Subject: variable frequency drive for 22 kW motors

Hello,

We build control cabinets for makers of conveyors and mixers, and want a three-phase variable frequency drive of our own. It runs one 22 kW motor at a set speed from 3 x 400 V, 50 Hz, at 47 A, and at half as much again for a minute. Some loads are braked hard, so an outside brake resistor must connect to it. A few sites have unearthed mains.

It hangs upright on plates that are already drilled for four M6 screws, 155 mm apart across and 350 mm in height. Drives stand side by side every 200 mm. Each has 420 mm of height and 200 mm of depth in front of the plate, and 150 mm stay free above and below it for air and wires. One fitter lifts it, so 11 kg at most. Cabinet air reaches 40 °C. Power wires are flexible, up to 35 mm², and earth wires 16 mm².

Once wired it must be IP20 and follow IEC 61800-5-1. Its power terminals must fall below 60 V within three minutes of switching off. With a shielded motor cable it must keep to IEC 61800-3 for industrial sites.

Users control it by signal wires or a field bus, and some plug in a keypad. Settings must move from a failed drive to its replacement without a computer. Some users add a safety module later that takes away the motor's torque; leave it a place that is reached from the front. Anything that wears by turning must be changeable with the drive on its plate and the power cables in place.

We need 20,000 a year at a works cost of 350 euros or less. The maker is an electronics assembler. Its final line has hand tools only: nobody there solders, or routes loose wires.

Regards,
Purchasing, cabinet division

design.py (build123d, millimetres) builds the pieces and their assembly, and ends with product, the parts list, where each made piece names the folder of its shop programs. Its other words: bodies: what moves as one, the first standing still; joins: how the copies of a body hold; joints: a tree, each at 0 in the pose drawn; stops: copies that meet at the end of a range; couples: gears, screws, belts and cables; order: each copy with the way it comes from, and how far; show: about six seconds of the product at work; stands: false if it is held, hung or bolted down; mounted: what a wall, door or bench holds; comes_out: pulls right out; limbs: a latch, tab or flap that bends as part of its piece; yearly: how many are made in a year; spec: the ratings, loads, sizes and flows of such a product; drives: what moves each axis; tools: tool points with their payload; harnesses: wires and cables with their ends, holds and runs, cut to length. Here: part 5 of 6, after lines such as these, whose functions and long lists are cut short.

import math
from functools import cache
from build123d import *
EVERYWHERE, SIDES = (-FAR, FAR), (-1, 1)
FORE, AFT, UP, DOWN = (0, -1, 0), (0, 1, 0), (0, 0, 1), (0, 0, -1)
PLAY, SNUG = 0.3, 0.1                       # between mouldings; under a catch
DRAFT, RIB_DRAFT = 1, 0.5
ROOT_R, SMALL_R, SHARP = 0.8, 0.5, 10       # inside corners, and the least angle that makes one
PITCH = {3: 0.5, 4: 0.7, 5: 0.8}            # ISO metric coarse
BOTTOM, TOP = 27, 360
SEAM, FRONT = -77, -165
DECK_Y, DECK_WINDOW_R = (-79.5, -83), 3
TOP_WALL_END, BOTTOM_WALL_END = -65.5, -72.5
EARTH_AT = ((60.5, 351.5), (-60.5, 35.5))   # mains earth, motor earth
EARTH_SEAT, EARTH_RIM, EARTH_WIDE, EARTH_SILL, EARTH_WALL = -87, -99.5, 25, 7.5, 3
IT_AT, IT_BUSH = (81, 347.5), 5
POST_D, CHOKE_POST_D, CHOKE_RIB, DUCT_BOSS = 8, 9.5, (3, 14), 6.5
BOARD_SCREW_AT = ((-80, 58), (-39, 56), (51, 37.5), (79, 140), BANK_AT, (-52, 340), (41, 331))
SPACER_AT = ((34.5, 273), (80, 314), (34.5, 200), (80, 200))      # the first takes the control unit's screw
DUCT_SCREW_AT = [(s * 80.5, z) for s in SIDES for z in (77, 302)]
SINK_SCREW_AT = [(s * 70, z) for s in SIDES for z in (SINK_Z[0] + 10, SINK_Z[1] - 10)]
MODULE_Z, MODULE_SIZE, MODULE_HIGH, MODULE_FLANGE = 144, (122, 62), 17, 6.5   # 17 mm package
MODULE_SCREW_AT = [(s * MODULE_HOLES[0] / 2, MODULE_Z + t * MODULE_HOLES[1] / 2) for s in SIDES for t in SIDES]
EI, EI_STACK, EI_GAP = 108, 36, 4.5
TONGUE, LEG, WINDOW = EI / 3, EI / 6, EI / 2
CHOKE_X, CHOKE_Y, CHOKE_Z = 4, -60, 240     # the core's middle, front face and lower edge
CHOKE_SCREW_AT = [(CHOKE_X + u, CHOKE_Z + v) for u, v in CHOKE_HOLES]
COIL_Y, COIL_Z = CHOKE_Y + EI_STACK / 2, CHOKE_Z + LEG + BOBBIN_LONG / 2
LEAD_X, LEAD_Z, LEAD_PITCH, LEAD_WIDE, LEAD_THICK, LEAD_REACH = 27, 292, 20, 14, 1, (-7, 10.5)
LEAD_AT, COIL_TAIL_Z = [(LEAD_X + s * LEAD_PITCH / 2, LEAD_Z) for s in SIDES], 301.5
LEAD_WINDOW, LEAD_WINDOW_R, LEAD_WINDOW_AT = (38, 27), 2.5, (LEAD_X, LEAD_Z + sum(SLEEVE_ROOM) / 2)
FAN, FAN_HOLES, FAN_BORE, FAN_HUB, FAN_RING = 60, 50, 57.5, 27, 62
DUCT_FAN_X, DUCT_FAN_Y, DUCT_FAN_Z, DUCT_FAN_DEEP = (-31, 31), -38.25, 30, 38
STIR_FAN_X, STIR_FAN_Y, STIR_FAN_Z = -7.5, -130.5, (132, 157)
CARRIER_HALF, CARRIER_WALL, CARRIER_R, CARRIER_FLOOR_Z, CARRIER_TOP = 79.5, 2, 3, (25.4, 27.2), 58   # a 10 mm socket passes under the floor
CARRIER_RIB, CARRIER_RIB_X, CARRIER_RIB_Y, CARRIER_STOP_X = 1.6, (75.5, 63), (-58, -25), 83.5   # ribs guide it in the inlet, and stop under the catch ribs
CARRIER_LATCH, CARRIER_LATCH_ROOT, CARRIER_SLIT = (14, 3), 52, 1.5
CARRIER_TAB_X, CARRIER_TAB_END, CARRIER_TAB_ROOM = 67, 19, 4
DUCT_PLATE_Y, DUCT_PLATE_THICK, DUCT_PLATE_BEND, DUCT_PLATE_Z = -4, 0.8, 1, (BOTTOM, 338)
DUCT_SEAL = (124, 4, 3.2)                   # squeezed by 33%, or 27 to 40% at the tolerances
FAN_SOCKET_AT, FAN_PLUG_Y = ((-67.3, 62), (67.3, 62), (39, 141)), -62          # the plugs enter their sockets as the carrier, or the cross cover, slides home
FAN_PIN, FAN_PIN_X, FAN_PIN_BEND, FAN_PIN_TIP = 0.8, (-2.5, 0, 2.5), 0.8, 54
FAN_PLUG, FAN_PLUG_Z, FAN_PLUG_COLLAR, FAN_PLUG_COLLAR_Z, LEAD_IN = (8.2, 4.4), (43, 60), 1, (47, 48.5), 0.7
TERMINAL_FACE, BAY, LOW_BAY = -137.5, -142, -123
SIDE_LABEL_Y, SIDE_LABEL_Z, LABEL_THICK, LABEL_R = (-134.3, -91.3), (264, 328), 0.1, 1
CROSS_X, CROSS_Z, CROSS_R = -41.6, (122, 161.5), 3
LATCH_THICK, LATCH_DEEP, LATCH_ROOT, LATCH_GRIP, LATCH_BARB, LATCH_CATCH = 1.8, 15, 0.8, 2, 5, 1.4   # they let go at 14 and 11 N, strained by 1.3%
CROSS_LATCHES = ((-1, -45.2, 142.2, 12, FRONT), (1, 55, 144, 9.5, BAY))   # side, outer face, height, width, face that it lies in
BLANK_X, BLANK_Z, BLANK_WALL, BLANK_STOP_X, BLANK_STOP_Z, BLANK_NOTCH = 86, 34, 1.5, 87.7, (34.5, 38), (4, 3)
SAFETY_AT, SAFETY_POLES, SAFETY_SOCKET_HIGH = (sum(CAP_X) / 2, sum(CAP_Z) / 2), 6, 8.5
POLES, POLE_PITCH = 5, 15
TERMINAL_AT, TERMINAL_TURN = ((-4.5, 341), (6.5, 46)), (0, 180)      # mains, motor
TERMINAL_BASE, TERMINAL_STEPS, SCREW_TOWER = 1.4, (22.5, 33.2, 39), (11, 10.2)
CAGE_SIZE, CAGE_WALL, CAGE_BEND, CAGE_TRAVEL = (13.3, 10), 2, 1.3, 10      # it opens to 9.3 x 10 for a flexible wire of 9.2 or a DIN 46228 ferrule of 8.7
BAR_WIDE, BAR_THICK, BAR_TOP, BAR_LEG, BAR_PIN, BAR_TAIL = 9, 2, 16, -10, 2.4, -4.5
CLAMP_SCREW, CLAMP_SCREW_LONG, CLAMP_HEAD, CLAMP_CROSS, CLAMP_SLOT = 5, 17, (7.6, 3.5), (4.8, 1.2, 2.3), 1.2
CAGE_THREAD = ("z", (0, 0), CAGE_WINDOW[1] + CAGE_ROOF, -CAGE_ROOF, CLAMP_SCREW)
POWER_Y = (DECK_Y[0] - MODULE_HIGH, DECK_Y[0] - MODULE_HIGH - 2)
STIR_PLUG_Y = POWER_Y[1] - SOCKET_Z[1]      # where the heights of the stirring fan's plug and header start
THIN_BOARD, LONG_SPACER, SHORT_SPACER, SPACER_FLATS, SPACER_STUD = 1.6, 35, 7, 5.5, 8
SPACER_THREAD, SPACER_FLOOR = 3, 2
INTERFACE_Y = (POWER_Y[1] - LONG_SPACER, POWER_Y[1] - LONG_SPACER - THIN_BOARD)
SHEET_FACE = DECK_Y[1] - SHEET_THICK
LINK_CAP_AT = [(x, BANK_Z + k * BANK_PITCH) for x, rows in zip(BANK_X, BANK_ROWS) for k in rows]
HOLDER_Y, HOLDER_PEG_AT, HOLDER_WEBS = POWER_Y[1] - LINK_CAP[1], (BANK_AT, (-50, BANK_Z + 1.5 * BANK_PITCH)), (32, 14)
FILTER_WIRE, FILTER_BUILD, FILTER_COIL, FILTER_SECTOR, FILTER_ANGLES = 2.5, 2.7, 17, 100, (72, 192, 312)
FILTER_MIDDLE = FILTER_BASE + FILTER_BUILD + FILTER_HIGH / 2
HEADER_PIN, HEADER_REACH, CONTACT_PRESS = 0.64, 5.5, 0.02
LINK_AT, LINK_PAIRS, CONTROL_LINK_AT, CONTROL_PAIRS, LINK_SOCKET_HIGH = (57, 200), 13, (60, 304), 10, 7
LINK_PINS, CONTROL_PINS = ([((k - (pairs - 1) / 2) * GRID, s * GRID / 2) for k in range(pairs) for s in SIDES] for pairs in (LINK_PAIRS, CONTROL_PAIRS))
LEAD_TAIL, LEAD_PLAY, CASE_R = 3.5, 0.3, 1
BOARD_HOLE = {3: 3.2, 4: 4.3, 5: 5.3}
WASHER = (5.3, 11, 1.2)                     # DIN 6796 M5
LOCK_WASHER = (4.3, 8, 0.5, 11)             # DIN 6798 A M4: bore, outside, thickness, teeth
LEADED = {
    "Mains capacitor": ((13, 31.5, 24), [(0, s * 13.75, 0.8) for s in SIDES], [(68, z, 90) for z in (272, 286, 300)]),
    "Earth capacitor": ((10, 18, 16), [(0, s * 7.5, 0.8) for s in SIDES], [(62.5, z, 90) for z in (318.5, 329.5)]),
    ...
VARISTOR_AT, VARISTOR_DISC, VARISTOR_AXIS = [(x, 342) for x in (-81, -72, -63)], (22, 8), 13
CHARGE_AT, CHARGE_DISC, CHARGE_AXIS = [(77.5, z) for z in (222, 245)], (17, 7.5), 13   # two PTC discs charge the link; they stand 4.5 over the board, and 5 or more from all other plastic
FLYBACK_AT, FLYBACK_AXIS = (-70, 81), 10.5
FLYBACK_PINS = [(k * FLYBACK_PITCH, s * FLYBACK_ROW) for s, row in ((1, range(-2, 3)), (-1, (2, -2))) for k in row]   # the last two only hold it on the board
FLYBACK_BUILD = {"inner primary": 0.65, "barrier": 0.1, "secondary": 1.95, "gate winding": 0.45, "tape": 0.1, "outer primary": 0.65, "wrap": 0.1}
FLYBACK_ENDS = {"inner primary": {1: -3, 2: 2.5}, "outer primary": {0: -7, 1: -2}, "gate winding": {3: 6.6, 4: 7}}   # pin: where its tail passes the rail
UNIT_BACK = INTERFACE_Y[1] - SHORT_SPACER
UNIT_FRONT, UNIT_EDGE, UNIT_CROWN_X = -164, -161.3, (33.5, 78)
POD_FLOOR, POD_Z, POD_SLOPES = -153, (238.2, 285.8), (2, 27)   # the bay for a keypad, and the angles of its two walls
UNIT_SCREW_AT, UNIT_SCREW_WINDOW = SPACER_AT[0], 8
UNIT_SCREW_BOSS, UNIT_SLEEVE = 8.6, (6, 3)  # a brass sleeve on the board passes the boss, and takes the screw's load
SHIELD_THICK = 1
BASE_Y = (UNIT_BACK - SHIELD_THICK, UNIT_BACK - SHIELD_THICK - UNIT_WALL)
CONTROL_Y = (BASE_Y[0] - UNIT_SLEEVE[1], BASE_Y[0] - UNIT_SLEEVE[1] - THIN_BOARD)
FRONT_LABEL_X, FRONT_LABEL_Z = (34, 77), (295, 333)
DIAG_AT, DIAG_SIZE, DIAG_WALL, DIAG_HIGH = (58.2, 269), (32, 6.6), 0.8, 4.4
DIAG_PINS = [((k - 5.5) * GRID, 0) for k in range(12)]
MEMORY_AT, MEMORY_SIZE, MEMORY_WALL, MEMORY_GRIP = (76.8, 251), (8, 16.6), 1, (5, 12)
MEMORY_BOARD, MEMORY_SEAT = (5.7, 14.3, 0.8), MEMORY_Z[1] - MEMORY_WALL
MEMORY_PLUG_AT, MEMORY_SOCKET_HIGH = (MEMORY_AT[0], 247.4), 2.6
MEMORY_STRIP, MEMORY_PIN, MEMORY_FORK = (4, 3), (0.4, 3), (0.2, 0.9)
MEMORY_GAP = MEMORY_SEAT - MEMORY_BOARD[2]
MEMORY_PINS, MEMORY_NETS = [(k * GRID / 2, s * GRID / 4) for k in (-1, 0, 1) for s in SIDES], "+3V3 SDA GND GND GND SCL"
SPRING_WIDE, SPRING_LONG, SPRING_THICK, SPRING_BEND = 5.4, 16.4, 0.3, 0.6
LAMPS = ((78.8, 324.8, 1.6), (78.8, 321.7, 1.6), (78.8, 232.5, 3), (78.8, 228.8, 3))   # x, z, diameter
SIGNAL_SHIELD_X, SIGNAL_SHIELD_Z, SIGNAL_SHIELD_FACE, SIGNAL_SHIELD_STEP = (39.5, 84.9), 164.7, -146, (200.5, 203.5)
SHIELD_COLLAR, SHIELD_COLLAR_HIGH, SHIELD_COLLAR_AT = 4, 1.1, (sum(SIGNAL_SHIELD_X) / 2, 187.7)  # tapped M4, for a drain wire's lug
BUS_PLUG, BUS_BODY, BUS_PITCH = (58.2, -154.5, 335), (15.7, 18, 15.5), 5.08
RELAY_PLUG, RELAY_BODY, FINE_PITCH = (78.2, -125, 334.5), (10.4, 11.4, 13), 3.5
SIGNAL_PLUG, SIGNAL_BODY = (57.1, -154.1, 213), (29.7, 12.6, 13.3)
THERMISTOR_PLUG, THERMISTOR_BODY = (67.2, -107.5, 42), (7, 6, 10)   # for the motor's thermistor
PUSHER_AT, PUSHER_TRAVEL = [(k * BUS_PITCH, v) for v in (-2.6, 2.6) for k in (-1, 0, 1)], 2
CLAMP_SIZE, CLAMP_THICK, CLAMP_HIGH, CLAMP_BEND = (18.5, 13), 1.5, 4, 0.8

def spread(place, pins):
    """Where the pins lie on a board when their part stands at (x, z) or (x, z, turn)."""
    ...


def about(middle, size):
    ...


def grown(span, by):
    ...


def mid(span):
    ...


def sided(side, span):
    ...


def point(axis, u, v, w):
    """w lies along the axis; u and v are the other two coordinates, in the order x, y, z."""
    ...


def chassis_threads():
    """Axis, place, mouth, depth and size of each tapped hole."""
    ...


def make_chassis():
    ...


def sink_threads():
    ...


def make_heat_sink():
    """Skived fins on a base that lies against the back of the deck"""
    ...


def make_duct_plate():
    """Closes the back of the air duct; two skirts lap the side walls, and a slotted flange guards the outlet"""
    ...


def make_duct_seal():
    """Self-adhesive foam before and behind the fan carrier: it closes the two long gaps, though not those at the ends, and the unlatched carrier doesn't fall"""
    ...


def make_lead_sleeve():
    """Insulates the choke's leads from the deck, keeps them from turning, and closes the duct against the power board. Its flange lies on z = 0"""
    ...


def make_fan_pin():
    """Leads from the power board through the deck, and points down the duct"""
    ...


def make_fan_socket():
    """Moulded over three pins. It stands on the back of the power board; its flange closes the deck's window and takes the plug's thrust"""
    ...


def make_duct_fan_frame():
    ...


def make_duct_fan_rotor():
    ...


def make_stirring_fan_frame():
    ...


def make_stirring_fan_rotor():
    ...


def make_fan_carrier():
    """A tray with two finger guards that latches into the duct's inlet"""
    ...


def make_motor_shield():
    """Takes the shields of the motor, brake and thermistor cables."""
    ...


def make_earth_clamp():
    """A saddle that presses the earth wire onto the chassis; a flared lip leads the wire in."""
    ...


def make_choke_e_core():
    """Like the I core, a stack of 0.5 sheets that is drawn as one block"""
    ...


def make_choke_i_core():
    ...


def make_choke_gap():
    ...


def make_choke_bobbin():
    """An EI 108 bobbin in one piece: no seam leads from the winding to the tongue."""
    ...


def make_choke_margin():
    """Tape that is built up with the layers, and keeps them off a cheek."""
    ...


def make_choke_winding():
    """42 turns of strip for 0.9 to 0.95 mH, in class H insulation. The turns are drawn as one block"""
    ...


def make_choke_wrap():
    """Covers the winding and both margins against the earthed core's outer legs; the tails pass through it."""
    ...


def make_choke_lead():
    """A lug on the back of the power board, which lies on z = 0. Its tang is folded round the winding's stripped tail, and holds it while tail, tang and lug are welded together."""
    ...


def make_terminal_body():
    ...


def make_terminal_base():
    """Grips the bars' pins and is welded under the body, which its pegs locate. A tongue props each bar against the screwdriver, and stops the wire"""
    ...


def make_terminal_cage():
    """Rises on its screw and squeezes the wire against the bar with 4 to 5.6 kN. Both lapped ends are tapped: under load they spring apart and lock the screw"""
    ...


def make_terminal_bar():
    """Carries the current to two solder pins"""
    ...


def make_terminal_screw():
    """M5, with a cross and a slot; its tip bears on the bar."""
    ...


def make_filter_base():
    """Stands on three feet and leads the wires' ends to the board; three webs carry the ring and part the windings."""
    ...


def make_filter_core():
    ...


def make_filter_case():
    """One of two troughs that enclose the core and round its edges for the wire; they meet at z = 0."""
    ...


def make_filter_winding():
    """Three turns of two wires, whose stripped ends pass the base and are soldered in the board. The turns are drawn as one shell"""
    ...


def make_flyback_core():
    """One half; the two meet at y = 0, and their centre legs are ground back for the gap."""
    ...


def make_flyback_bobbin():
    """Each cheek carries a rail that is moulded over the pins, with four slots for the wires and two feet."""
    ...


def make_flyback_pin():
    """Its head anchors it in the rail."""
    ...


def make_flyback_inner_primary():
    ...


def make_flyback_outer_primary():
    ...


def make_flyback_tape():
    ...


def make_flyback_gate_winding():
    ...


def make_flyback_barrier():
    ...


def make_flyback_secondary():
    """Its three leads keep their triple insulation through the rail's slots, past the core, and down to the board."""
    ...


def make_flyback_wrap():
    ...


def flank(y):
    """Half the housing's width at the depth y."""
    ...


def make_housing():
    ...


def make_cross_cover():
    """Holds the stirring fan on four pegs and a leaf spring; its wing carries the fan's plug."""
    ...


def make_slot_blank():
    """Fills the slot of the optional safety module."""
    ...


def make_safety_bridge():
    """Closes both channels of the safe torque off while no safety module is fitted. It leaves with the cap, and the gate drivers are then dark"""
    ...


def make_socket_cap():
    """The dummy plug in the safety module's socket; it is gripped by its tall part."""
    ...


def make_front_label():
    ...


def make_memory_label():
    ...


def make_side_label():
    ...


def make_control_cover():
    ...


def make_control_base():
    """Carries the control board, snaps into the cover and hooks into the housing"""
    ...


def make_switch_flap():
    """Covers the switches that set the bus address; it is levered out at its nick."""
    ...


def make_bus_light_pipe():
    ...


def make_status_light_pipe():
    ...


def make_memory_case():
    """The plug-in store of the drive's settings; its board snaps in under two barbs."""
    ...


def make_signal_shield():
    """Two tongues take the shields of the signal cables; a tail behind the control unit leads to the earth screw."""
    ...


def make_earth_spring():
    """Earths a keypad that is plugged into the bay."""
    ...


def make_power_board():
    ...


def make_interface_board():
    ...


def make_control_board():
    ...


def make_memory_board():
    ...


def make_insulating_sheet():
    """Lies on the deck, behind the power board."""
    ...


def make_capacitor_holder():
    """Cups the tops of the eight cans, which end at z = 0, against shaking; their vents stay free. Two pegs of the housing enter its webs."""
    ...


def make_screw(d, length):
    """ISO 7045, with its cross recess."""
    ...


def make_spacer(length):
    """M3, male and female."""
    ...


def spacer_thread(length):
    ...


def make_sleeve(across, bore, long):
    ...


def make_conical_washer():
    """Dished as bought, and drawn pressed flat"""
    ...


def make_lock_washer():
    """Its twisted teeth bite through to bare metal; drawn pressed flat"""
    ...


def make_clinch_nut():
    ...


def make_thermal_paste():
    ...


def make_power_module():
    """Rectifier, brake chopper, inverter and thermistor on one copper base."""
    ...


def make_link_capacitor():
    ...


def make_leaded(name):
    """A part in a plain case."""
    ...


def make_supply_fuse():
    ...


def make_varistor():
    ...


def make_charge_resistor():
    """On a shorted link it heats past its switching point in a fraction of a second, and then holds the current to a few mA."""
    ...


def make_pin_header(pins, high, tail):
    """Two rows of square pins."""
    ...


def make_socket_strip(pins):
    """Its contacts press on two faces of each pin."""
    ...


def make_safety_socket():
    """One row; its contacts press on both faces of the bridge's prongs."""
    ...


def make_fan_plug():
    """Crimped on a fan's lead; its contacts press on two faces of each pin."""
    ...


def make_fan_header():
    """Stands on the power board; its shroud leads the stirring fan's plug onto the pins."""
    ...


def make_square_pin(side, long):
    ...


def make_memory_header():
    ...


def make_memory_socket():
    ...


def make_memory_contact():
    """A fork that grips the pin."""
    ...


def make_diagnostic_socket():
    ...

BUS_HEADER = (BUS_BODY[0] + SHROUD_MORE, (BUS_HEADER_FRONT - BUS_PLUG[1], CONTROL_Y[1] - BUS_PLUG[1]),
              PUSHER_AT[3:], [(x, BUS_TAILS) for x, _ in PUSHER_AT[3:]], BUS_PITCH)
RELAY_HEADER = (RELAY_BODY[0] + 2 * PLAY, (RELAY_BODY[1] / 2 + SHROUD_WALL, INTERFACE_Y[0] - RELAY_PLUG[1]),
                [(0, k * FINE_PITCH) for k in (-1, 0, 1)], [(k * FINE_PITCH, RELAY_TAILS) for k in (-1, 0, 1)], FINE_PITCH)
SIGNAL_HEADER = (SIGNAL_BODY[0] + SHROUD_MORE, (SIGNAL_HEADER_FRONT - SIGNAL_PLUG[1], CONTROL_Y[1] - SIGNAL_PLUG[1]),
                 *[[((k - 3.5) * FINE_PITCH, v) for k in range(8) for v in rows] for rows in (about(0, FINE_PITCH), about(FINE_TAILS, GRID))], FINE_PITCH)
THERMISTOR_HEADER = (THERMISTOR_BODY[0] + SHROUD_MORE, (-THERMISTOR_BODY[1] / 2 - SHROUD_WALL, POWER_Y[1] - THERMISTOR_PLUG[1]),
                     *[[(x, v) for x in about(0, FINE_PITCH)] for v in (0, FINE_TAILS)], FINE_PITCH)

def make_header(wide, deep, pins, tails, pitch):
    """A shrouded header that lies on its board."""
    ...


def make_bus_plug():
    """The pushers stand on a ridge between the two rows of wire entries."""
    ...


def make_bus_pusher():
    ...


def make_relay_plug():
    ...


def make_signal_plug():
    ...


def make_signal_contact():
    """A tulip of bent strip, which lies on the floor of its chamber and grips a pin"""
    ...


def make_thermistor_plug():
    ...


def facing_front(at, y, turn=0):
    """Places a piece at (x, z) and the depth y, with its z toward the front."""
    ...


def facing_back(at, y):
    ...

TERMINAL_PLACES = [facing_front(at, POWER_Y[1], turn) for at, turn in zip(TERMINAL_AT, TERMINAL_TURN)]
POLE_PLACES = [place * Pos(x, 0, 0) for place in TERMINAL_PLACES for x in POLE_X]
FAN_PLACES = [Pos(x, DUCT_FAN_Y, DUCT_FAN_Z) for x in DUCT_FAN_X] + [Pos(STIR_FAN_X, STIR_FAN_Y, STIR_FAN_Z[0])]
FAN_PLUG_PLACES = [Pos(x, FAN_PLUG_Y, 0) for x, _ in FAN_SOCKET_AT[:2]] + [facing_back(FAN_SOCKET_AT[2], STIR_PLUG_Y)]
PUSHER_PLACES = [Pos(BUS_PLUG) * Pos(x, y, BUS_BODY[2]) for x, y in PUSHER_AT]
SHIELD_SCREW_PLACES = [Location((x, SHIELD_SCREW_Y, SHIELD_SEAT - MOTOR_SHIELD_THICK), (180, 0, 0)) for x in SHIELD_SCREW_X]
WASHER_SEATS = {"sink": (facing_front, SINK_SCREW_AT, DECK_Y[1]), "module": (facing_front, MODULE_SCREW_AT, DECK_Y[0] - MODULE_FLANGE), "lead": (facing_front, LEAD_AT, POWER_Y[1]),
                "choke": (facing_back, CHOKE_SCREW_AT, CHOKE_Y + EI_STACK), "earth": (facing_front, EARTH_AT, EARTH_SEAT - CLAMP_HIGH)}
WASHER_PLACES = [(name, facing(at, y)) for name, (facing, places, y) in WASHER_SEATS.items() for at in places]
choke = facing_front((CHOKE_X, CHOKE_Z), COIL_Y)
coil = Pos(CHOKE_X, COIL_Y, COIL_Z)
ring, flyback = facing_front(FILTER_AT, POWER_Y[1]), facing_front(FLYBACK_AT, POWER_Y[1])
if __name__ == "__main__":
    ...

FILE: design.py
    side_label = Location((flank(mid(SIDE_LABEL_Y)), mid(SIDE_LABEL_Y), mid(SIDE_LABEL_Z)), (90, 90 - DRAFT, 0))
    bus_lamps, status_lamps = ((x, (upper + lower) / 2) for (x, upper, _), (_, lower, _) in (LAMPS[:2], LAMPS[2:]))
    m3x8, m4x10, m5x12, m5x16, m5x45 = make_screw(3, 8), make_screw(4, 10), make_screw(5, 12), make_screw(5, 16), make_screw(5, 45)
    body, cage, bar, clamp_screw = make_terminal_body(), make_terminal_cage(), make_terminal_bar(), make_terminal_screw()
    fan_case, fan_wheel = make_duct_fan_frame(), make_duct_fan_rotor()
    lead, nut, clamp, capacitor, varistor = make_choke_lead(), make_clinch_nut(), make_earth_clamp(), make_link_capacitor(), make_varistor()
    winding, pin, spacer, pusher, tulip = make_filter_winding(), make_fan_pin(), make_spacer(LONG_SPACER), make_bus_pusher(), make_signal_contact()
    seats = {name: [facing_front((x, z), POWER_Y[1], turn) for x, z, turn in places] for name, (_, _, places) in LEADED.items()}
    leaded = lambda name: [seat * make_leaded(name) for seat in seats[name]]
    assembly = Compound(children=[
        Location() * make_chassis(),  # Chassis-1
        Location() * make_heat_sink(),  # Heat sink-1
        *[facing_front(at, DECK_Y[1] - WASHER[2]) * m5x12 for at in SINK_SCREW_AT],  # Sink screw
        facing_front((0, MODULE_Z), DECK_Y[0]) * make_thermal_paste(),  # Thermal paste-1
        facing_front((0, MODULE_Z), DECK_Y[0]) * make_power_module(),  # Power module-1
        *[facing_front(at, DECK_Y[0] - MODULE_FLANGE - WASHER[2]) * m5x16 for at in MODULE_SCREW_AT],  # Module screw
        choke * make_choke_e_core(),  # Choke E core-1
        choke * make_choke_i_core(),  # Choke I core-1
        Pos(CHOKE_X, COIL_Y, CHOKE_Z + LEG + WINDOW) * make_choke_gap(),  # Choke gap-1
        coil * make_choke_bobbin(),  # Choke bobbin-1
        *[coil * Rot(turn, 0, 0) * make_choke_margin() for turn in (0, 180)],  # Choke margin
        coil * make_choke_winding(),  # Choke winding-1
        coil * make_choke_wrap(),  # Choke wrap-1
        *[facing_front(at, POWER_Y[0]) * lead for at in LEAD_AT],  # Choke lead
        *[facing_back(at, POWER_Y[0] + LEAD_THICK) * nut for at in LEAD_AT],  # Clinch nut
        *[facing_back(at, CHOKE_Y + EI_STACK + WASHER[2]) * m5x45 for at in CHOKE_SCREW_AT],  # Choke screw
        *[place * make_conical_washer() for _, place in WASHER_PLACES],  # Conical washer
        *[facing_front(at, POWER_Y[1] - WASHER[2]) * make_screw(5, 8) for at in LEAD_AT],  # Choke lead screw
        Location() * make_duct_plate(),  # Duct plate-1
        *[place((0, BOTTOM + DUCT_SEAL[1] / 2), y) * make_duct_seal() for place, y in ((facing_back, BOTTOM_WALL_END), (facing_front, DUCT_PLATE_Y))],  # Duct seal
        *[facing_back(at, DUCT_PLATE_Y + DUCT_PLATE_THICK) * m3x8 for at in DUCT_SCREW_AT],  # Duct screw
        Location() * make_fan_carrier(),  # Fan carrier-1
        *[place * fan_case for place in FAN_PLACES[:2]],  # Duct fan frame
        *[place * fan_wheel for place in FAN_PLACES[:2]],  # Duct fan rotor
        Location() * make_insulating_sheet(),  # Insulating sheet-1
        facing_front(LEAD_WINDOW_AT, SHEET_FACE) * make_lead_sleeve(),  # Lead sleeve-1
        *[Pos(x, 0, 0) * make_fan_socket() for x, _ in FAN_SOCKET_AT[:2]],  # Fan socket
        *[Pos(x + u, 0, 0) * pin for x, _ in FAN_SOCKET_AT[:2] for u in FAN_PIN_X],  # Fan pin
        *[place * make_fan_plug() for place in FAN_PLUG_PLACES],  # Fan plug
        FAN_PLUG_PLACES[2] * make_fan_header(),  # Fan header-1
        facing_front((0, 0), POWER_Y[0]) * make_power_board(),  # Power board-1
        *[facing_front(at, POWER_Y[1]) * m4x10 for at in BOARD_SCREW_AT],  # Board screw
        facing_back(IT_AT, POWER_Y[0]) * make_sleeve(POST_D, BOARD_HOLE[4], IT_BUSH),  # IT bush-1
        facing_front(IT_AT, POWER_Y[1]) * make_screw(4, 14),  # IT screw-1
        *[place * body for place in TERMINAL_PLACES],  # Terminal body
        *[place * make_terminal_base() for place in TERMINAL_PLACES],  # Terminal base
        *[place * cage for place in POLE_PLACES],  # Terminal cage
        *[place * bar for place in POLE_PLACES],  # Terminal bar
        *[place * Pos(0, 0, BAR_TOP + CLAMP_SCREW_LONG) * clamp_screw for place in POLE_PLACES],  # Terminal screw
        *[facing_front(at, POWER_Y[1]) * capacitor for at in LINK_CAP_AT],  # Link capacitor
        facing_front((0, 0), HOLDER_Y) * make_capacitor_holder(),  # Capacitor holder-1
        ring * make_filter_base(),  # Filter base-1
        ring * Pos(0, 0, FILTER_MIDDLE) * make_filter_core(),  # Filter core-1
        *[ring * Location((0, 0, FILTER_MIDDLE), (turn, 0, 0)) * make_filter_case() for turn in (0, 180)],  # Filter case
        *[ring * Location((0, 0, FILTER_MIDDLE), angle) * winding for angle in FILTER_ANGLES],  # Filter winding
        *[facing_front(at, POWER_Y[1]) * varistor for at in VARISTOR_AT],  # Varistor
        *leaded("Mains capacitor"),  # Mains capacitor
        *leaded("Earth capacitor"),  # Earth capacitor
        *leaded("Snubber capacitor"),  # Snubber capacitor
        *leaded("Current sensor"),  # Current sensor
        *leaded("Charge relay"),  # Charge relay
        *leaded("Bleed resistor"),  # Bleed resistor
        *[facing_front(at, POWER_Y[1]) * make_charge_resistor() for at in CHARGE_AT],  # Charge resistor
        seats["Supply fuse"][0] * make_supply_fuse(),  # Supply fuse-1
        flyback * make_flyback_bobbin(),  # Flyback bobbin-1
        *[flyback * Pos(*at, 0) * make_flyback_pin() for at in FLYBACK_PINS],  # Flyback pin
        flyback * make_flyback_inner_primary(),  # Flyback inner primary-1
        flyback * make_flyback_outer_primary(),  # Flyback outer primary-1
        flyback * make_flyback_tape(),  # Flyback tape-1
        flyback * make_flyback_gate_winding(),  # Flyback gate winding-1
        flyback * make_flyback_barrier(),  # Flyback barrier-1
        flyback * make_flyback_secondary(),  # Flyback secondary-1
        flyback * make_flyback_wrap(),  # Flyback wrap-1
        *[flyback * Location((0, 0, FLYBACK_AXIS), turn) * make_flyback_core() for turn in (0, 180)],  # Flyback core
        Location(THERMISTOR_PLUG, (0, 180, 0)) * make_header(*THERMISTOR_HEADER),  # Thermistor header-1
        Location(THERMISTOR_PLUG, (0, 180, 0)) * make_thermistor_plug(),  # Thermistor plug-1
        facing_front(LINK_AT, POWER_Y[1]) * make_pin_header(LINK_PINS, LONG_SPACER - LINK_SOCKET_HIGH, LEAD_TAIL),  # Link header-1
        *[facing_front(at, POWER_Y[1]) * spacer for at in SPACER_AT],  # Long spacer
        facing_front((0, 0), INTERFACE_Y[0]) * make_interface_board(),  # Interface board-1
        facing_back(LINK_AT, INTERFACE_Y[0]) * make_socket_strip(LINK_PINS),  # Link socket-1
        facing_front(CONTROL_LINK_AT, INTERFACE_Y[1]) * make_socket_strip(CONTROL_PINS),  # Control socket-1
        *[facing_front(at, INTERFACE_Y[1]) * m3x8 for at in SPACER_AT[1:]],  # Interface screw
        facing_front(UNIT_SCREW_AT, INTERFACE_Y[1]) * make_spacer(SHORT_SPACER),  # Short spacer-1
        Pos(RELAY_PLUG) * make_header(*RELAY_HEADER),  # Relay header-1
        Pos(RELAY_PLUG) * make_relay_plug(),  # Relay plug-1
        Location() * make_housing(),  # Housing-1
        Location() * make_cross_cover(),  # Cross cover-1
        FAN_PLACES[2] * make_stirring_fan_frame(),  # Stirring fan frame-1
        FAN_PLACES[2] * make_stirring_fan_rotor(),  # Stirring fan rotor-1
        Location() * make_slot_blank(),  # Slot blank-1
        Location() * make_socket_cap(),  # Socket cap-1
        Location(point("y", *SAFETY_AT, BAY + BLANK_WALL), (0, 90, 0)) * make_safety_bridge(),  # Safety bridge-1
        facing_front(SAFETY_AT, POWER_Y[1]) * make_safety_socket(),  # Safety socket-1
        side_label * make_side_label(),  # Side label-1
        *[facing_front(at, EARTH_SEAT, turn) * clamp for at, turn in zip(EARTH_AT, TERMINAL_TURN)],  # Earth clamp
        *[facing_front(at, EARTH_SEAT - CLAMP_HIGH - WASHER[2]) * m5x16 for at in EARTH_AT],  # Earth screw
        Location() * make_motor_shield(),  # Motor shield-1
        *[place * make_lock_washer() for place in SHIELD_SCREW_PLACES],  # Shield washer
        *[place * Pos(0, 0, LOCK_WASHER[2]) * m4x10 for place in SHIELD_SCREW_PLACES],  # Shield screw
        Location() * make_control_base(),  # Control base-1
        facing_front(UNIT_SCREW_AT, BASE_Y[0]) * make_sleeve(UNIT_SLEEVE[0], BOARD_HOLE[3], UNIT_SLEEVE[1]),  # Earth sleeve-1
        facing_front((0, 0), CONTROL_Y[0]) * make_control_board(),  # Control board-1
        facing_back(CONTROL_LINK_AT, CONTROL_Y[0]) * make_pin_header(CONTROL_PINS, UNIT_BACK - CONTROL_Y[0], 0),  # Control header-1
        facing_front(DIAG_AT, CONTROL_Y[1]) * make_diagnostic_socket(),  # Diagnostic socket-1
        *[facing_front(at, CONTROL_Y[1]) * make_square_pin(HEADER_PIN, DIAG_HIGH) for at in spread(DIAG_AT, DIAG_PINS)],  # Diagnostic pin
        facing_front(MEMORY_PLUG_AT, CONTROL_Y[1]) * make_memory_socket(),  # Memory socket-1
        *[facing_front(at, CONTROL_Y[1]) * make_memory_contact() for at in spread(MEMORY_PLUG_AT, MEMORY_PINS)],  # Memory contact
        facing_front(MEMORY_AT, CONTROL_Y[1]) * make_memory_case(),  # Memory case-1
        facing_front(MEMORY_AT, POD_FLOOR) * make_memory_label(),  # Memory label-1
        facing_back(MEMORY_AT, CONTROL_Y[1] - MEMORY_SEAT) * make_memory_board(),  # Memory board-1
        facing_back(MEMORY_PLUG_AT, CONTROL_Y[1] - MEMORY_GAP) * make_memory_header(),  # Memory header-1
        *[facing_back(at, CONTROL_Y[1] - MEMORY_GAP) * make_square_pin(*MEMORY_PIN) for at in spread(MEMORY_PLUG_AT, MEMORY_PINS)],  # Memory pin
        Pos(BUS_PLUG) * make_header(*BUS_HEADER),  # Bus header-1
        Pos(BUS_PLUG) * make_bus_plug(),  # Bus plug-1
        *[place * pusher for place in PUSHER_PLACES],  # Bus pusher
        Location(SIGNAL_PLUG, (0, 180, 0)) * make_header(*SIGNAL_HEADER),  # Signal header-1
        Location(SIGNAL_PLUG, (0, 180, 0)) * make_signal_plug(),  # Signal plug-1
        *[Location(SIGNAL_PLUG, (0, 180, 0)) * Pos(at) * tulip for at in SIGNAL_HEADER[2]],  # Signal contact
        Location() * make_control_cover(),  # Control cover-1
        Location() * make_switch_flap(),  # Switch flap-1
        facing_front(bus_lamps, UNIT_FRONT) * make_bus_light_pipe(),  # Bus light pipe-1
        facing_front(status_lamps, UNIT_EDGE) * make_status_light_pipe(),  # Status light pipe-1
        facing_front((mid(FRONT_LABEL_X), mid(FRONT_LABEL_Z)), UNIT_FRONT) * make_front_label(),  # Front label-1
        Location() * make_signal_shield(),  # Signal shield-1
        facing_front(UNIT_SCREW_AT, CONTROL_Y[1]) * make_earth_spring(),  # Earth spring-1
        facing_front(UNIT_SCREW_AT, CONTROL_Y[1] - SPRING_THICK) * make_screw(3, 10),  # Unit screw-1
    ])


# ---------------------------------------------------------------- Product

GREY, STEEL, TAPE = "#c9d0d8 plastic", "zinc steel", "#d8b830 plastic"
SHELL, CARRIER, SHEET = "PC-ABS V0", "PA6-GF30 V0", "galvanised steel DX51D"
DUCT_FAN, STIR_FAN = (f"axial fan {size}, brushless motor on ball bearings" for size in ("60 x 60 x 38, 24 V 10 W", "60 x 60 x 25, 24 V 2 W"))
BUS_UNIT, DIAG_UNIT = "twin push-in plug, 3 poles at 5.08, 12 A", "shrouded surface-mount header, 12 pins at 2.54, with solder tabs"
SIGNAL_UNIT = "push-in plug, 2 x 8 poles at 3.5, 8 A"
FINE_SOCKET, FINE_HEADER = (f"surface-mount {kind} 2 x 3 at 1.27" for kind in ("socket strip", "pin header"))
POLE_NUMBERS = range(1, 2 * POLES + 1)
CAGE_TURN = CAGE_TRAVEL / PITCH[CLAMP_SCREW] * 360


def made(name, material, finish, **more):
    return {name: {"folder": name.lower().replace(" ", "_"), "material": material, "finish": finish, **more}}


def bought(name, what, material, finish, grams, **more):
    return {name: {"bought": what, "material": material, "finish": finish, "grams": grams, **more}}


def thread(axis, at, start, depth, d, male=False):
    return {"male": male, "d": d, "pitch": PITCH[d], "from": point(axis, *at, start), "to": point(axis, *at, start + depth)}


def spacer_threads(length):
    return [thread("z", (0, 0), 0, -SPACER_STUD, SPACER_THREAD, True), thread("z", (0, 0), length, -spacer_thread(length), SPACER_THREAD)]


def copies(name, count):
    return [f"{name}-{k + 1}" for k in range(count)]


def put(what, way=None, travel=0, **more):
    return {"put": [what] if isinstance(what, str) else what, **({"from": way, "travel": travel} if way else {}), **more}


def slide(name, on, at, way, travel, **more):
    return {"name": name, "type": "slide", "on": on, "moves": name, "at": at, "axis": way, "range": [0, travel], **more}


def fan_lead(name, after, frame, start, out, number, plug, length, through, amps, wire="AWG26", **run):
    """A fan's own three wires, ending in a plug."""
    return {"name": name, "after": after,
            "ends": {"fan": {"on": frame, "by": "lead", "at": start, "out": out, "row": UP, "pitch": 1.4}, "plug": plug},
            "runs": [{"via": ["fan", length, *through, "plug"], **run}],
            "wires": [["+24V", "fan.1", "plug.1", f"{wire} red", amps], ["FAN_RETURN", "fan.2", "plug.2", f"{wire} black", amps],
                      [f"STALL{number}", "fan.3", "plug.3", f"{wire} yellow", 0.01]]}


LEADED_COPIES = [copy for name, (_, _, places) in LEADED.items() for copy in copies(name, len(places))]
CANS, FAN_PIN_COPIES = copies("Link capacitor", len(LINK_CAP_AT)), copies("Fan pin", 2 * len(FAN_PIN_X))
FAN_SOCKETS = {"Fan socket-1": FAN_PIN_COPIES[:3], "Fan socket-2": FAN_PIN_COPIES[3:]}
ON_POWER_BOARD = [*CANS, *copies("Varistor", 3), *copies("Charge resistor", len(CHARGE_AT)), *LEADED_COPIES, "Fan header-1", "Link header-1", "Thermistor header-1", "Safety socket-1"]

DIAG_PIN_COPIES, MEMORY_CONTACTS, MEMORY_PIN_COPIES = copies("Diagnostic pin", len(DIAG_PINS)), copies("Memory contact", len(MEMORY_PINS)), copies("Memory pin", len(MEMORY_PINS))
ON_CONTROL_BOARD = ["Bus header-1", "Signal header-1"]
LIGHT_PIPES = ["Bus light pipe-1", "Status light pipe-1"]
FANS = (("left fan", "fan carrier", "Duct fan frame-1", "Duct fan rotor-1"), ("right fan", "fan carrier", "Duct fan frame-2", "Duct fan rotor-2"),
        ("stirring fan", "cross cover", "Stirring fan frame-1", "Stirring fan rotor-1"))
WASHERS = {seat: [f"Conical washer-{k}" for k, (name, _) in enumerate(WASHER_PLACES, 1) if name == seat] for seat in WASHER_SEATS}
FLYBACK_PIN_COPIES, FLYBACK_LAYERS = copies("Flyback pin", len(FLYBACK_PINS)), [f"Flyback {name}-1" for name in FLYBACK_BUILD]
SIGNAL_PARTS = ["Signal plug-1", *copies("Signal contact", len(SIGNAL_HEADER[2]))]
PLUGS = (("bus plug", BUS_PLUG, UP, 12, ["Bus plug-1"]), ("relay plug", RELAY_PLUG, UP, 30, ["Relay plug-1"]),
         ("signal plug", SIGNAL_PLUG, DOWN, 10, SIGNAL_PARTS), ("thermistor plug", THERMISTOR_PLUG, DOWN, 12, ["Thermistor plug-1"]))
PUSHERS = [f"pusher {k + 1}" for k in range(len(PUSHER_AT))]
CARRIER_SWING, COVER_SWING = 6.5, 9.5

product = {
    "name": "Three-phase variable frequency drive, 22 kW, 400 V",
    "yearly": 20000,
    "pieces": {
        **made("Chassis", "aluminium A380", "#8f9fb2 aluminium", threads=[thread(*hole) for hole in chassis_threads()]),
        **made("Heat sink", "aluminium 6063-T6", "aluminium", threads=[thread(*hole) for hole in sink_threads()]),
        **made("Duct plate", SHEET, STEEL),
        **made("Duct seal", "foam", "black rubber"),   # closed-cell EPDM with an adhesive back
        **made("Motor shield", SHEET, STEEL),
        **made("Earth clamp", "steel DC01", STEEL),
        **made("Fan carrier", SHELL, GREY),
        **made("Choke E core", "electrical steel M400-50A", "blackened steel"),
        **made("Choke I core", "electrical steel M400-50A", "blackened steel"),
        **made("Choke gap", "aramid paper", "#e6dcbe plastic"),
        **made("Choke bobbin", "PPS-GF40", "black plastic"),
        **made("Choke winding", "copper winding", "copper"),
        **made("Choke wrap", "insulation winding", "#e6dcbe plastic"),   # these two are aramid paper
        **made("Choke margin", "insulation winding", "#e6dcbe plastic"),
        **made("Choke lead", "copper ETP", "tin"),
        **made("Insulating sheet", "PC V0", "black plastic"),
        **made("Lead sleeve", CARRIER, "#e4e0d2 plastic"),
        **made("Fan socket", "PBT-GF30 V0", "black plastic"),
        **made("Fan pin", "brass C260", "tin"),
        **made("Capacitor holder", SHELL, "black plastic"),
        **made("Power board", "FR4", "green plastic"),
        **made("Interface board", "FR4", "green plastic"),
        **made("Control board", "FR4", "green plastic"),
        **made("Terminal body", CARRIER, "#b4b9bf plastic"),
        **made("Terminal base", CARRIER, "#b4b9bf plastic"),
        **made("Terminal cage", "steel DC01", STEEL, threads=[thread(*CAGE_THREAD)]),
        **made("Terminal bar", "copper ETP", "tin"),
        **made("Terminal screw", "bolt steel 23MnB4", STEEL, threads=[thread("z", (0, 0), -1, 1 - CLAMP_SCREW_LONG, CLAMP_SCREW, True)]),
        **made("Filter base", CARRIER, "black plastic"),
        **made("Filter core", "nanocrystalline iron ribbon", "steel"),
        **made("Filter case", CARRIER, "black plastic"),
        **made("Filter winding", "copper winding", "copper"),
        **made("Flyback core", "ceramic ferrite MnZn", "#34363a plastic"),
        **made("Flyback bobbin", "PBT-GF30 V0", "black plastic"),
        **made("Flyback pin", "brass C260", "tin"),
        **made("Flyback inner primary", "copper winding", "copper"),
        **made("Flyback outer primary", "copper winding", "copper"),
        **made("Flyback gate winding", "copper winding", "copper"),
        **made("Flyback secondary", "copper winding", "copper"),
        **made("Flyback tape", "insulation winding", TAPE),   # these three are self-adhesive polyester tape
        **made("Flyback barrier", "insulation winding", TAPE),
        **made("Flyback wrap", "insulation winding", TAPE),
        **made("Housing", SHELL, GREY),
        **made("Cross cover", SHELL, GREY),
        **made("Slot blank", SHELL, GREY),
        **made("Socket cap", SHELL, GREY),
        **made("Safety bridge", "brass C260", "tin"),
        **made("Control base", SHELL, GREY),
        **made("Control cover", SHELL, GREY),
        **made("Switch flap", SHELL, GREY),
        **made("Bus light pipe", "PC", "clear"),
        **made("Status light pipe", "PC", "clear"),
        **made("Memory case", SHELL, "#8c9096 plastic"),
        **made("Memory board", "FR4", "green plastic"),
        **made("Signal shield", SHEET, STEEL, threads=[thread("y", SHIELD_COLLAR_AT, SIGNAL_SHIELD_FACE + SHIELD_THICK, -SHIELD_THICK - SHIELD_COLLAR_HIGH, SHIELD_COLLAR)]),
        **made("Earth spring", "phosphor bronze", "tin"),
        **made("Front label", "polyester film", "#d4d6da plastic"),
        **made("Memory label", "polyester film", "#b4b6ba plastic"),
        **made("Side label", "polyester film", "#d4d6da plastic"),
        **bought("Power module", "IGBT power module 1200 V 100 A with rectifier, brake chopper and thermistor, 122 x 62 x 17, 480 W loss", "PBT-GF30 V0", "#e4e0d2 plastic", 300),
        **bought("Thermal paste", "thermal paste 3 W/mK, stencilled 0.1 thick", "silicone", "#d8d8d8 plastic", 2),
        **bought("Link capacitor", "snap-in electrolytic capacitor 390 uF 500 V, 105 C, high ripple (2.8 A at 100 Hz and 105 C, 5.2 A at 85 C, 6.8 A at 60 C), 35 x 60", "aluminium", "black plastic", 85),
        **bought("Varistor", "disc varistor 20 mm, 550 V", "ceramic", "#2858a8 plastic", 8),
        **bought("Mains capacitor", "film capacitor X1 1 uF 330 V, pins at 27.5", "PP", "#8d949c plastic", 12),
        **bought("Earth capacitor", "film capacitor Y2 100 nF, 300 V AC and 1500 V DC, pins at 15", "PP", "#2858a8 plastic", 3.5),
        **bought("Snubber capacitor", "pulse film capacitor 470 nF 1000 V, pins at 27.5", "PP", "#b02820 plastic", 12),
        **bought("Current sensor", "closed-loop current sensor 75 A, 5 V", "PA6-GF30 V0", "#2858a8 plastic", 9),
        **bought("Charge relay", "board relay 35 A, coil 24 V 1.4 W", "PBT-GF30 V0", "black plastic", 25),
        **bought("Charge resistor", "self-protecting PTC inrush resistor 250 ohm, 240 J, 850 V DC, disc 17 x 7.5, pins at 10", "ceramic", "#3c7a4a plastic", 6),
        **bought("Supply fuse", "leaded ceramic fuse 6.3 x 32, 1 A, 1000 V DC", "ceramic", "white plastic", 3),
        **bought("Bleed resistor", "metal oxide resistor 16 kohm 5 W in an upright ceramic case 13 x 9 x 25, pins at 5", "ceramic", "white plastic", 6),
        **bought("Link header", "stacking pin header 2 x 13 at 2.54, 28 high", "PA6", "black plastic", 7),
        **bought("Link socket", "surface-mount socket strip 2 x 13 at 2.54", "PA6", "black plastic", 2),
        **bought("Safety socket", "socket strip 1 x 6 at 2.54, 8.5 high", "PA6", "black plastic", 0.5),
        **bought("Fan plug", "blind-mating crimp plug with a collar, 3 poles at 2.5, 3 A", "PA6", "white plastic", 0.8),
        **bought("Fan header", "blind-mating upright board header with a shroud, 3 poles at 2.5, 3 A", "PA6", "white plastic", 0.8),
        **bought("Control socket", "surface-mount socket strip 2 x 10 at 2.54", "PA6", "black plastic", 1.5),
        **bought("Control header", "surface-mount pin header 2 x 10 at 2.54", "PA6", "black plastic", 1.2),
        **bought("Diagnostic socket", DIAG_UNIT, "PA6", "black plastic", 0.8),
        **bought("Diagnostic pin", DIAG_UNIT, "brass C260", "brass", 0.02),
        **bought("Memory socket", FINE_SOCKET, "PA6", "black plastic", 0.04),
        **bought("Memory contact", FINE_SOCKET, "phosphor bronze", "brass", 0.0028),
        **bought("Memory header", FINE_HEADER, "PA6", "black plastic", 0.02),
        **bought("Memory pin", FINE_HEADER, "brass C260", "brass", 0.004),
        **bought("Bus header", "board header, 3 poles at 5.08", "PA6", "#8c9096 plastic", 1.5),
        **bought("Bus plug", BUS_UNIT, "PA6", "#9a9ea4 plastic", 7),
        **bought("Bus pusher", BUS_UNIT, "PA6", "#e08a14 plastic", 0.1),
        **bought("Relay header", "board header, 3 poles at 3.5", "PA6", "#6e7278 plastic", 1.5),
        **bought("Relay plug", "push-in plug, 3 poles at 3.5, 8 A", "PA6", "#6e7278 plastic", 2.5),
        **bought("Signal header", "board header, 2 x 8 poles at 3.5", "PA6", "#8c9096 plastic", 4),
        **bought("Signal plug", SIGNAL_UNIT, "PA6", "#b4b9bf plastic", 8),
        **bought("Signal contact", SIGNAL_UNIT, "phosphor bronze", "tin", 0.05, flexible=True),
        **bought("Thermistor header", "board header, 2 poles at 3.5", "PA6", "#8c9096 plastic", 0.7),
        **bought("Thermistor plug", "push-in plug, 2 poles at 3.5, 8 A", "PA6", "#b4b9bf plastic", 1.3),
        **bought("Duct fan frame", DUCT_FAN, "PBT-GF30 V0", "black plastic", 85),
        **bought("Duct fan rotor", DUCT_FAN, "PBT-GF30 V0", "black plastic", 35),
        **bought("Stirring fan frame", STIR_FAN, "PBT-GF30 V0", "black plastic", 45),
        **bought("Stirring fan rotor", STIR_FAN, "PBT-GF30 V0", "black plastic", 20),
        **bought("Long spacer", "hexagon spacer M3 x 35, male and female", "brass C360", "brass", 7.5, threads=spacer_threads(LONG_SPACER)),
        **bought("Short spacer", "hexagon spacer M3 x 7, male and female", "brass C360", "brass", 1.6, threads=spacer_threads(SHORT_SPACER)),
        **bought("IT bush", "steatite spacer bush 8 x 4.3 x 5", "ceramic", "white plastic", 0.5),
        **bought("Earth sleeve", "surface-mount spacer sleeve 6 x 3.2 x 3", "brass C360", "tin", 0.5),
        **bought("Conical washer", "conical spring washer DIN 6796 for M5", "spring steel", STEEL, 0.7),
        **bought("Shield washer", "serrated lock washer DIN 6798 A for M4", "spring steel", STEEL, 0.15),
        "Clinch nut": {"bought": "CLINCH M5"},
        **{name: {"bought": f"ISO7045 {size}"} for name, size in (
            ("Sink screw", "M5x12"), ("Module screw", "M5x16"), ("Choke screw", "M5x45"), ("Choke lead screw", "M5x8"), ("Earth screw", "M5x16"), ("Board screw", "M4x10"),
            ("IT screw", "M4x14"), ("Shield screw", "M4x10"), ("Duct screw", "M3x8"), ("Interface screw", "M3x8"), ("Unit screw", "M3x10"))},
    },
    "bodies": {
        "frame": ["Chassis-1"],
        "fan carrier": ["Fan carrier-1", *copies("Duct fan frame", 2), *copies("Fan plug", 2)],
        "cross cover": ["Cross cover-1", "Stirring fan frame-1", "Fan plug-3"],
        **{name: [rotor] for name, _, _, rotor in FANS},
        **{f"terminal screw {k}": [f"Terminal screw-{k}"] for k in POLE_NUMBERS},
        **{f"cage {k}": [f"Terminal cage-{k}"] for k in POLE_NUMBERS},
        **{name: parts for name, *_, parts in PLUGS},
        "memory module": ["Memory case-1", "Memory label-1", "Memory board-1", "Memory header-1", *MEMORY_PIN_COPIES],
        **{name: [copy] for name, copy in zip(PUSHERS, copies("Bus pusher", len(PUSHERS)))},
        "IT screw": ["IT screw-1"],
    },
    "joins": [
        *[[copy, "Power board-1", "solder"] for copy in ["Power module-1", *ON_POWER_BOARD, *copies("Terminal bar", 10), *copies("Filter winding", 3), *FLYBACK_PIN_COPIES, "Flyback secondary-1", *FAN_PIN_COPIES]],
        *[[copy, "Interface board-1", "solder"] for copy in ["Link socket-1", "Control socket-1", "Relay header-1"]],
        *[[copy, "Control board-1", "solder"] for copy in [*ON_CONTROL_BOARD, "Diagnostic socket-1", *DIAG_PIN_COPIES, *MEMORY_CONTACTS, "Control header-1", "Earth sleeve-1"]],
        *[[f"Terminal bar-{k}", f"Terminal base-{1 + (k > POLES)}", "press"] for k in POLE_NUMBERS],   # a light grip until the body shuts the bars in
        *[[f"Terminal body-{k}", f"Terminal base-{k}", "weld"] for k in (1, 2)],   # by ultrasound; the ridge that melts is not drawn
        *[[socket, pin, "overmould"] for socket, pins in FAN_SOCKETS.items() for pin in pins],
        ["Safety bridge-1", "Socket cap-1", "press"], ["IT bush-1", "Chassis-1", "glue"],
        # Epoxy bonds the filter's core, case and base, and the flyback's cores; elsewhere in the wound parts the glue is their varnish or a tape's own adhesive
        *[[copy, "Filter case-2", "glue"] for copy in ["Filter core-1", "Filter case-1", *copies("Filter winding", 3), "Filter base-1"]],
        *[["Flyback bobbin-1", copy, "overmould"] for copy in FLYBACK_PIN_COPIES],
        *[[f"Flyback pin-{k + 1}", f"Flyback {name}-1", "solder"] for name, pins in FLYBACK_ENDS.items() for k in pins],
        *[[layer, under, "glue"] for layer, under in zip(FLYBACK_LAYERS, ["Flyback bobbin-1", *FLYBACK_LAYERS])],
        ["Flyback core-1", "Flyback core-2", "glue"], ["Flyback core-1", "Flyback bobbin-1", "glue"],
        *[["Choke bobbin-1", copy, "glue"] for copy in ["Choke winding-1", *copies("Choke margin", 2), "Choke E core-1"]], ["Choke wrap-1", "Choke winding-1", "glue"],
        ["Choke gap-1", "Choke E core-1", "glue"], ["Choke I core-1", "Choke gap-1", "glue"],
        *[[f"Choke lead-{k}", "Choke winding-1", "weld"] for k in (1, 2)],   # resistance-welded before the choke is impregnated; a cooled jaw on the tail keeps the heat from the coil
        *[[f"Clinch nut-{k}", f"Choke lead-{k}", "press"] for k in (1, 2)],   # clinched: the copper flows into the nut's undercut
        # The sheet, the labels and the seals stick by their own adhesive backs
        ["Insulating sheet-1", "Chassis-1", "glue"], ["Side label-1", "Housing-1", "glue"], ["Front label-1", "Control cover-1", "glue"],
        ["Duct seal-1", "Chassis-1", "glue"], ["Duct seal-2", "Duct plate-1", "glue"],
        *[["Capacitor holder-1", can, "glue"] for can in CANS],
        ["Housing-1", "Chassis-1", "snap"], ["Slot blank-1", "Housing-1", "snap"], ["Socket cap-1", "Housing-1", "snap"], ["Control base-1", "Housing-1", "snap"],
        ["Control cover-1", "Control base-1", "snap"], ["Switch flap-1", "Control cover-1", "snap"],
        *[[copy, "Memory board-1", "solder"] for copy in MEMORY_PIN_COPIES], ["Memory board-1", "Memory case-1", "snap"], ["Memory label-1", "Memory case-1", "glue"],
        *[[copy, holder.capitalize() + "-1", "snap"] for (_, holder, frame, _), plug in zip(FANS, copies("Fan plug", 3)) for copy in (frame, plug)],
    ],
    "joints": [
        slide("fan carrier", "frame", [0, DUCT_FAN_Y, DUCT_FAN_Z], DOWN, 45, comes_out=True, after={"carrier latch 1": CARRIER_SWING, "carrier latch 2": CARRIER_SWING},
              holds_by=["Duct seal-1", "Fan carrier-1"]),   # latched when it is home; on the way out the two seals squeeze it
        slide("cross cover", "frame", [STIR_FAN_X, FRONT, mid(CROSS_Z)], FORE, 65, comes_out=True, after={"cover latch 1": COVER_SWING, "cover latch 2": COVER_SWING}),
        *[{"name": name, "type": "hinge", "on": holder, "moves": name, "at": place.position, "axis": UP} for (name, holder, _, _), place in zip(FANS, FAN_PLACES)],
        *[{"name": f"terminal screw {k}", "type": "hinge", "on": "frame", "moves": f"terminal screw {k}", "at": (place * Pos(0, 0, TERMINAL_STEPS[1])).position, "axis": AFT,
           "range": [0, CAGE_TURN]} for k, place in zip(POLE_NUMBERS, POLE_PLACES)],
        *[slide(f"cage {k}", "frame", (place * Pos(0, 0, BAR_TOP)).position, FORE, CAGE_TRAVEL) for k, place in zip(POLE_NUMBERS, POLE_PLACES)],
        *[slide(name, "frame", at, way, travel, comes_out=True, holds_by=[name.capitalize().replace("plug", "header-1"), parts[-1]]) for name, at, way, travel, parts in PLUGS],
        slide("memory module", "frame", point("y", *MEMORY_AT, CONTROL_Y[1]), FORE, 16, comes_out=True, holds_by=["Memory contact-1", "Memory pin-1"]),
        *[slide(name, "bus plug", place.position, DOWN, PUSHER_TRAVEL) for name, place in zip(PUSHERS, PUSHER_PLACES)],   # the plug's own springs return them
        {"name": "IT screw", "type": "screw", "on": "frame", "moves": "IT screw", "at": point("y", *IT_AT, POWER_Y[1]), "axis": FORE, "pitch": PITCH[4], "range": [0, 12 * 360], "comes_out": True},
    ],
    "limbs": [
        *[{"name": f"cover latch {k + 1}", "of": "Cross cover-1", "at": [face - s * LATCH_THICK / 2, y + LATCH_DEEP - LATCH_THICK, z], "axis": [0, 0, -s], "range": [0, COVER_SWING],
           "box": [[face - 2, y - 1, z - wide / 2], [face + 2, y + LATCH_DEEP - LATCH_THICK - 0.2, z + wide / 2]]} for k, (s, face, z, wide, y) in enumerate(CROSS_LATCHES)],
        *[{"name": f"carrier latch {k + 1}", "of": "Fan carrier-1", "at": [s * (CARRIER_HALF - CARRIER_LATCH[1] / 2), DUCT_FAN_Y, CARRIER_LATCH_ROOT], "axis": [0, s, 0], "range": [0, CARRIER_SWING],
           "box": list(zip(grown(sided(s, (CARRIER_TAB_X, CARRIER_STOP_X)), PLAY), about(DUCT_FAN_Y, CARRIER_LATCH[0] + CARRIER_SLIT), (0, CARRIER_LATCH_ROOT - SMALL_R)))}
          for k, s in enumerate(SIDES)],
    ],
    "couples": [{"follows": f"cage {k}", "drive": f"terminal screw {k}", "ratio": PITCH[CLAMP_SCREW] / 360, "between": [f"Terminal cage-{k}", f"Terminal screw-{k}"]} for k in POLE_NUMBERS],
    "stops": [
        *[{"joint": f"cage {k}", "at": at, "between": [f"Terminal cage-{k}", f"Terminal bar-{k}"]} for k in POLE_NUMBERS for at in (0, CAGE_TRAVEL)],
        {"joint": "cross cover", "at": 0, "between": ["Cross cover-1", "Housing-1"]},
        {"joint": "fan carrier", "at": 0, "between": ["Fan carrier-1", "Chassis-1"]},
    ],
    "drives": [{"joint": name, "by": [frame, rotor], "rated": torque, "peak": 2 * torque, "speed": 6 * rpm, "brake": False}
               for (name, _, frame, rotor), torque, rpm in zip(FANS, (0.006, 0.006, 0.002), (9000, 9000, 4500))],
    # Supplies: mains 3 x 400 V, 39 A, at the upper terminal, behind 63 A fuses in the cabinet; link 540 V, 45 A mean and 47 A rms; motor 3 x 0 to 400 V, 47 A, and brake resistor at the lower terminal.
    # These run in the power board's copper and the choke's two bars. A flyback supply on the link gives 24 V, 1.5 A, for the fans (one lead each, below),
    # the two charge relays and, through a 26-pole and a 20-pole connector, the interface and control boards. The current sensors and the motor thermistor's terminal are on the power board.
    "harnesses": [
        *[fan_lead(f"{name} fan lead", f"Fan plug-{k}", f"Duct fan frame-{k}", [x + s * FAN / 2, DUCT_FAN_Y, DUCT_FAN_Z + DUCT_FAN_DEEP - 2], [s, 0, 0], k,
                   {"on": f"Fan plug-{k}", "by": "lead", "at": [plug_x, FAN_PLUG_Y, FAN_PLUG_Z[0]], "out": DOWN, "row": [1, 0, 0], "pitch": FAN_PIN_X[2]},
                   62, [[s * 70, DUCT_FAN_Y - 6, DUCT_FAN_Z + 20], [plug_x, FAN_PLUG_Y + 8, DUCT_FAN_Z + 3]], 0.42)
          for k, name, s, x, (plug_x, _) in zip((1, 2), ("Left", "Right"), SIDES, DUCT_FAN_X, FAN_SOCKET_AT)],   # these two stay on the carrier
        # This one stays on the cross cover, and is too short to reach a live part or the rotor
        fan_lead("Stirring fan lead", "Fan plug-3", "Stirring fan frame-1", [STIR_FAN_X + FAN / 2, STIR_FAN_Y, FAN_SOCKET_AT[2][1]], [1, 0, 0], 3,
                 {"on": "Fan plug-3", "by": "lead", "at": point("y", *FAN_SOCKET_AT[2], STIR_PLUG_Y + FAN_PLUG_Z[0]), "out": FORE, "row": [1, 0, 0], "pitch": FAN_PIN_X[2]},
                 24, [], 0.09, "AWG26 600 V PTFE", cover="sleeve"),
    ],
    "order": [
        put("Chassis-1"),
        put("Heat sink-1", AFT, 90), put(WASHERS["sink"], FORE, 40), put(copies("Sink screw", 4), FORE, 40),
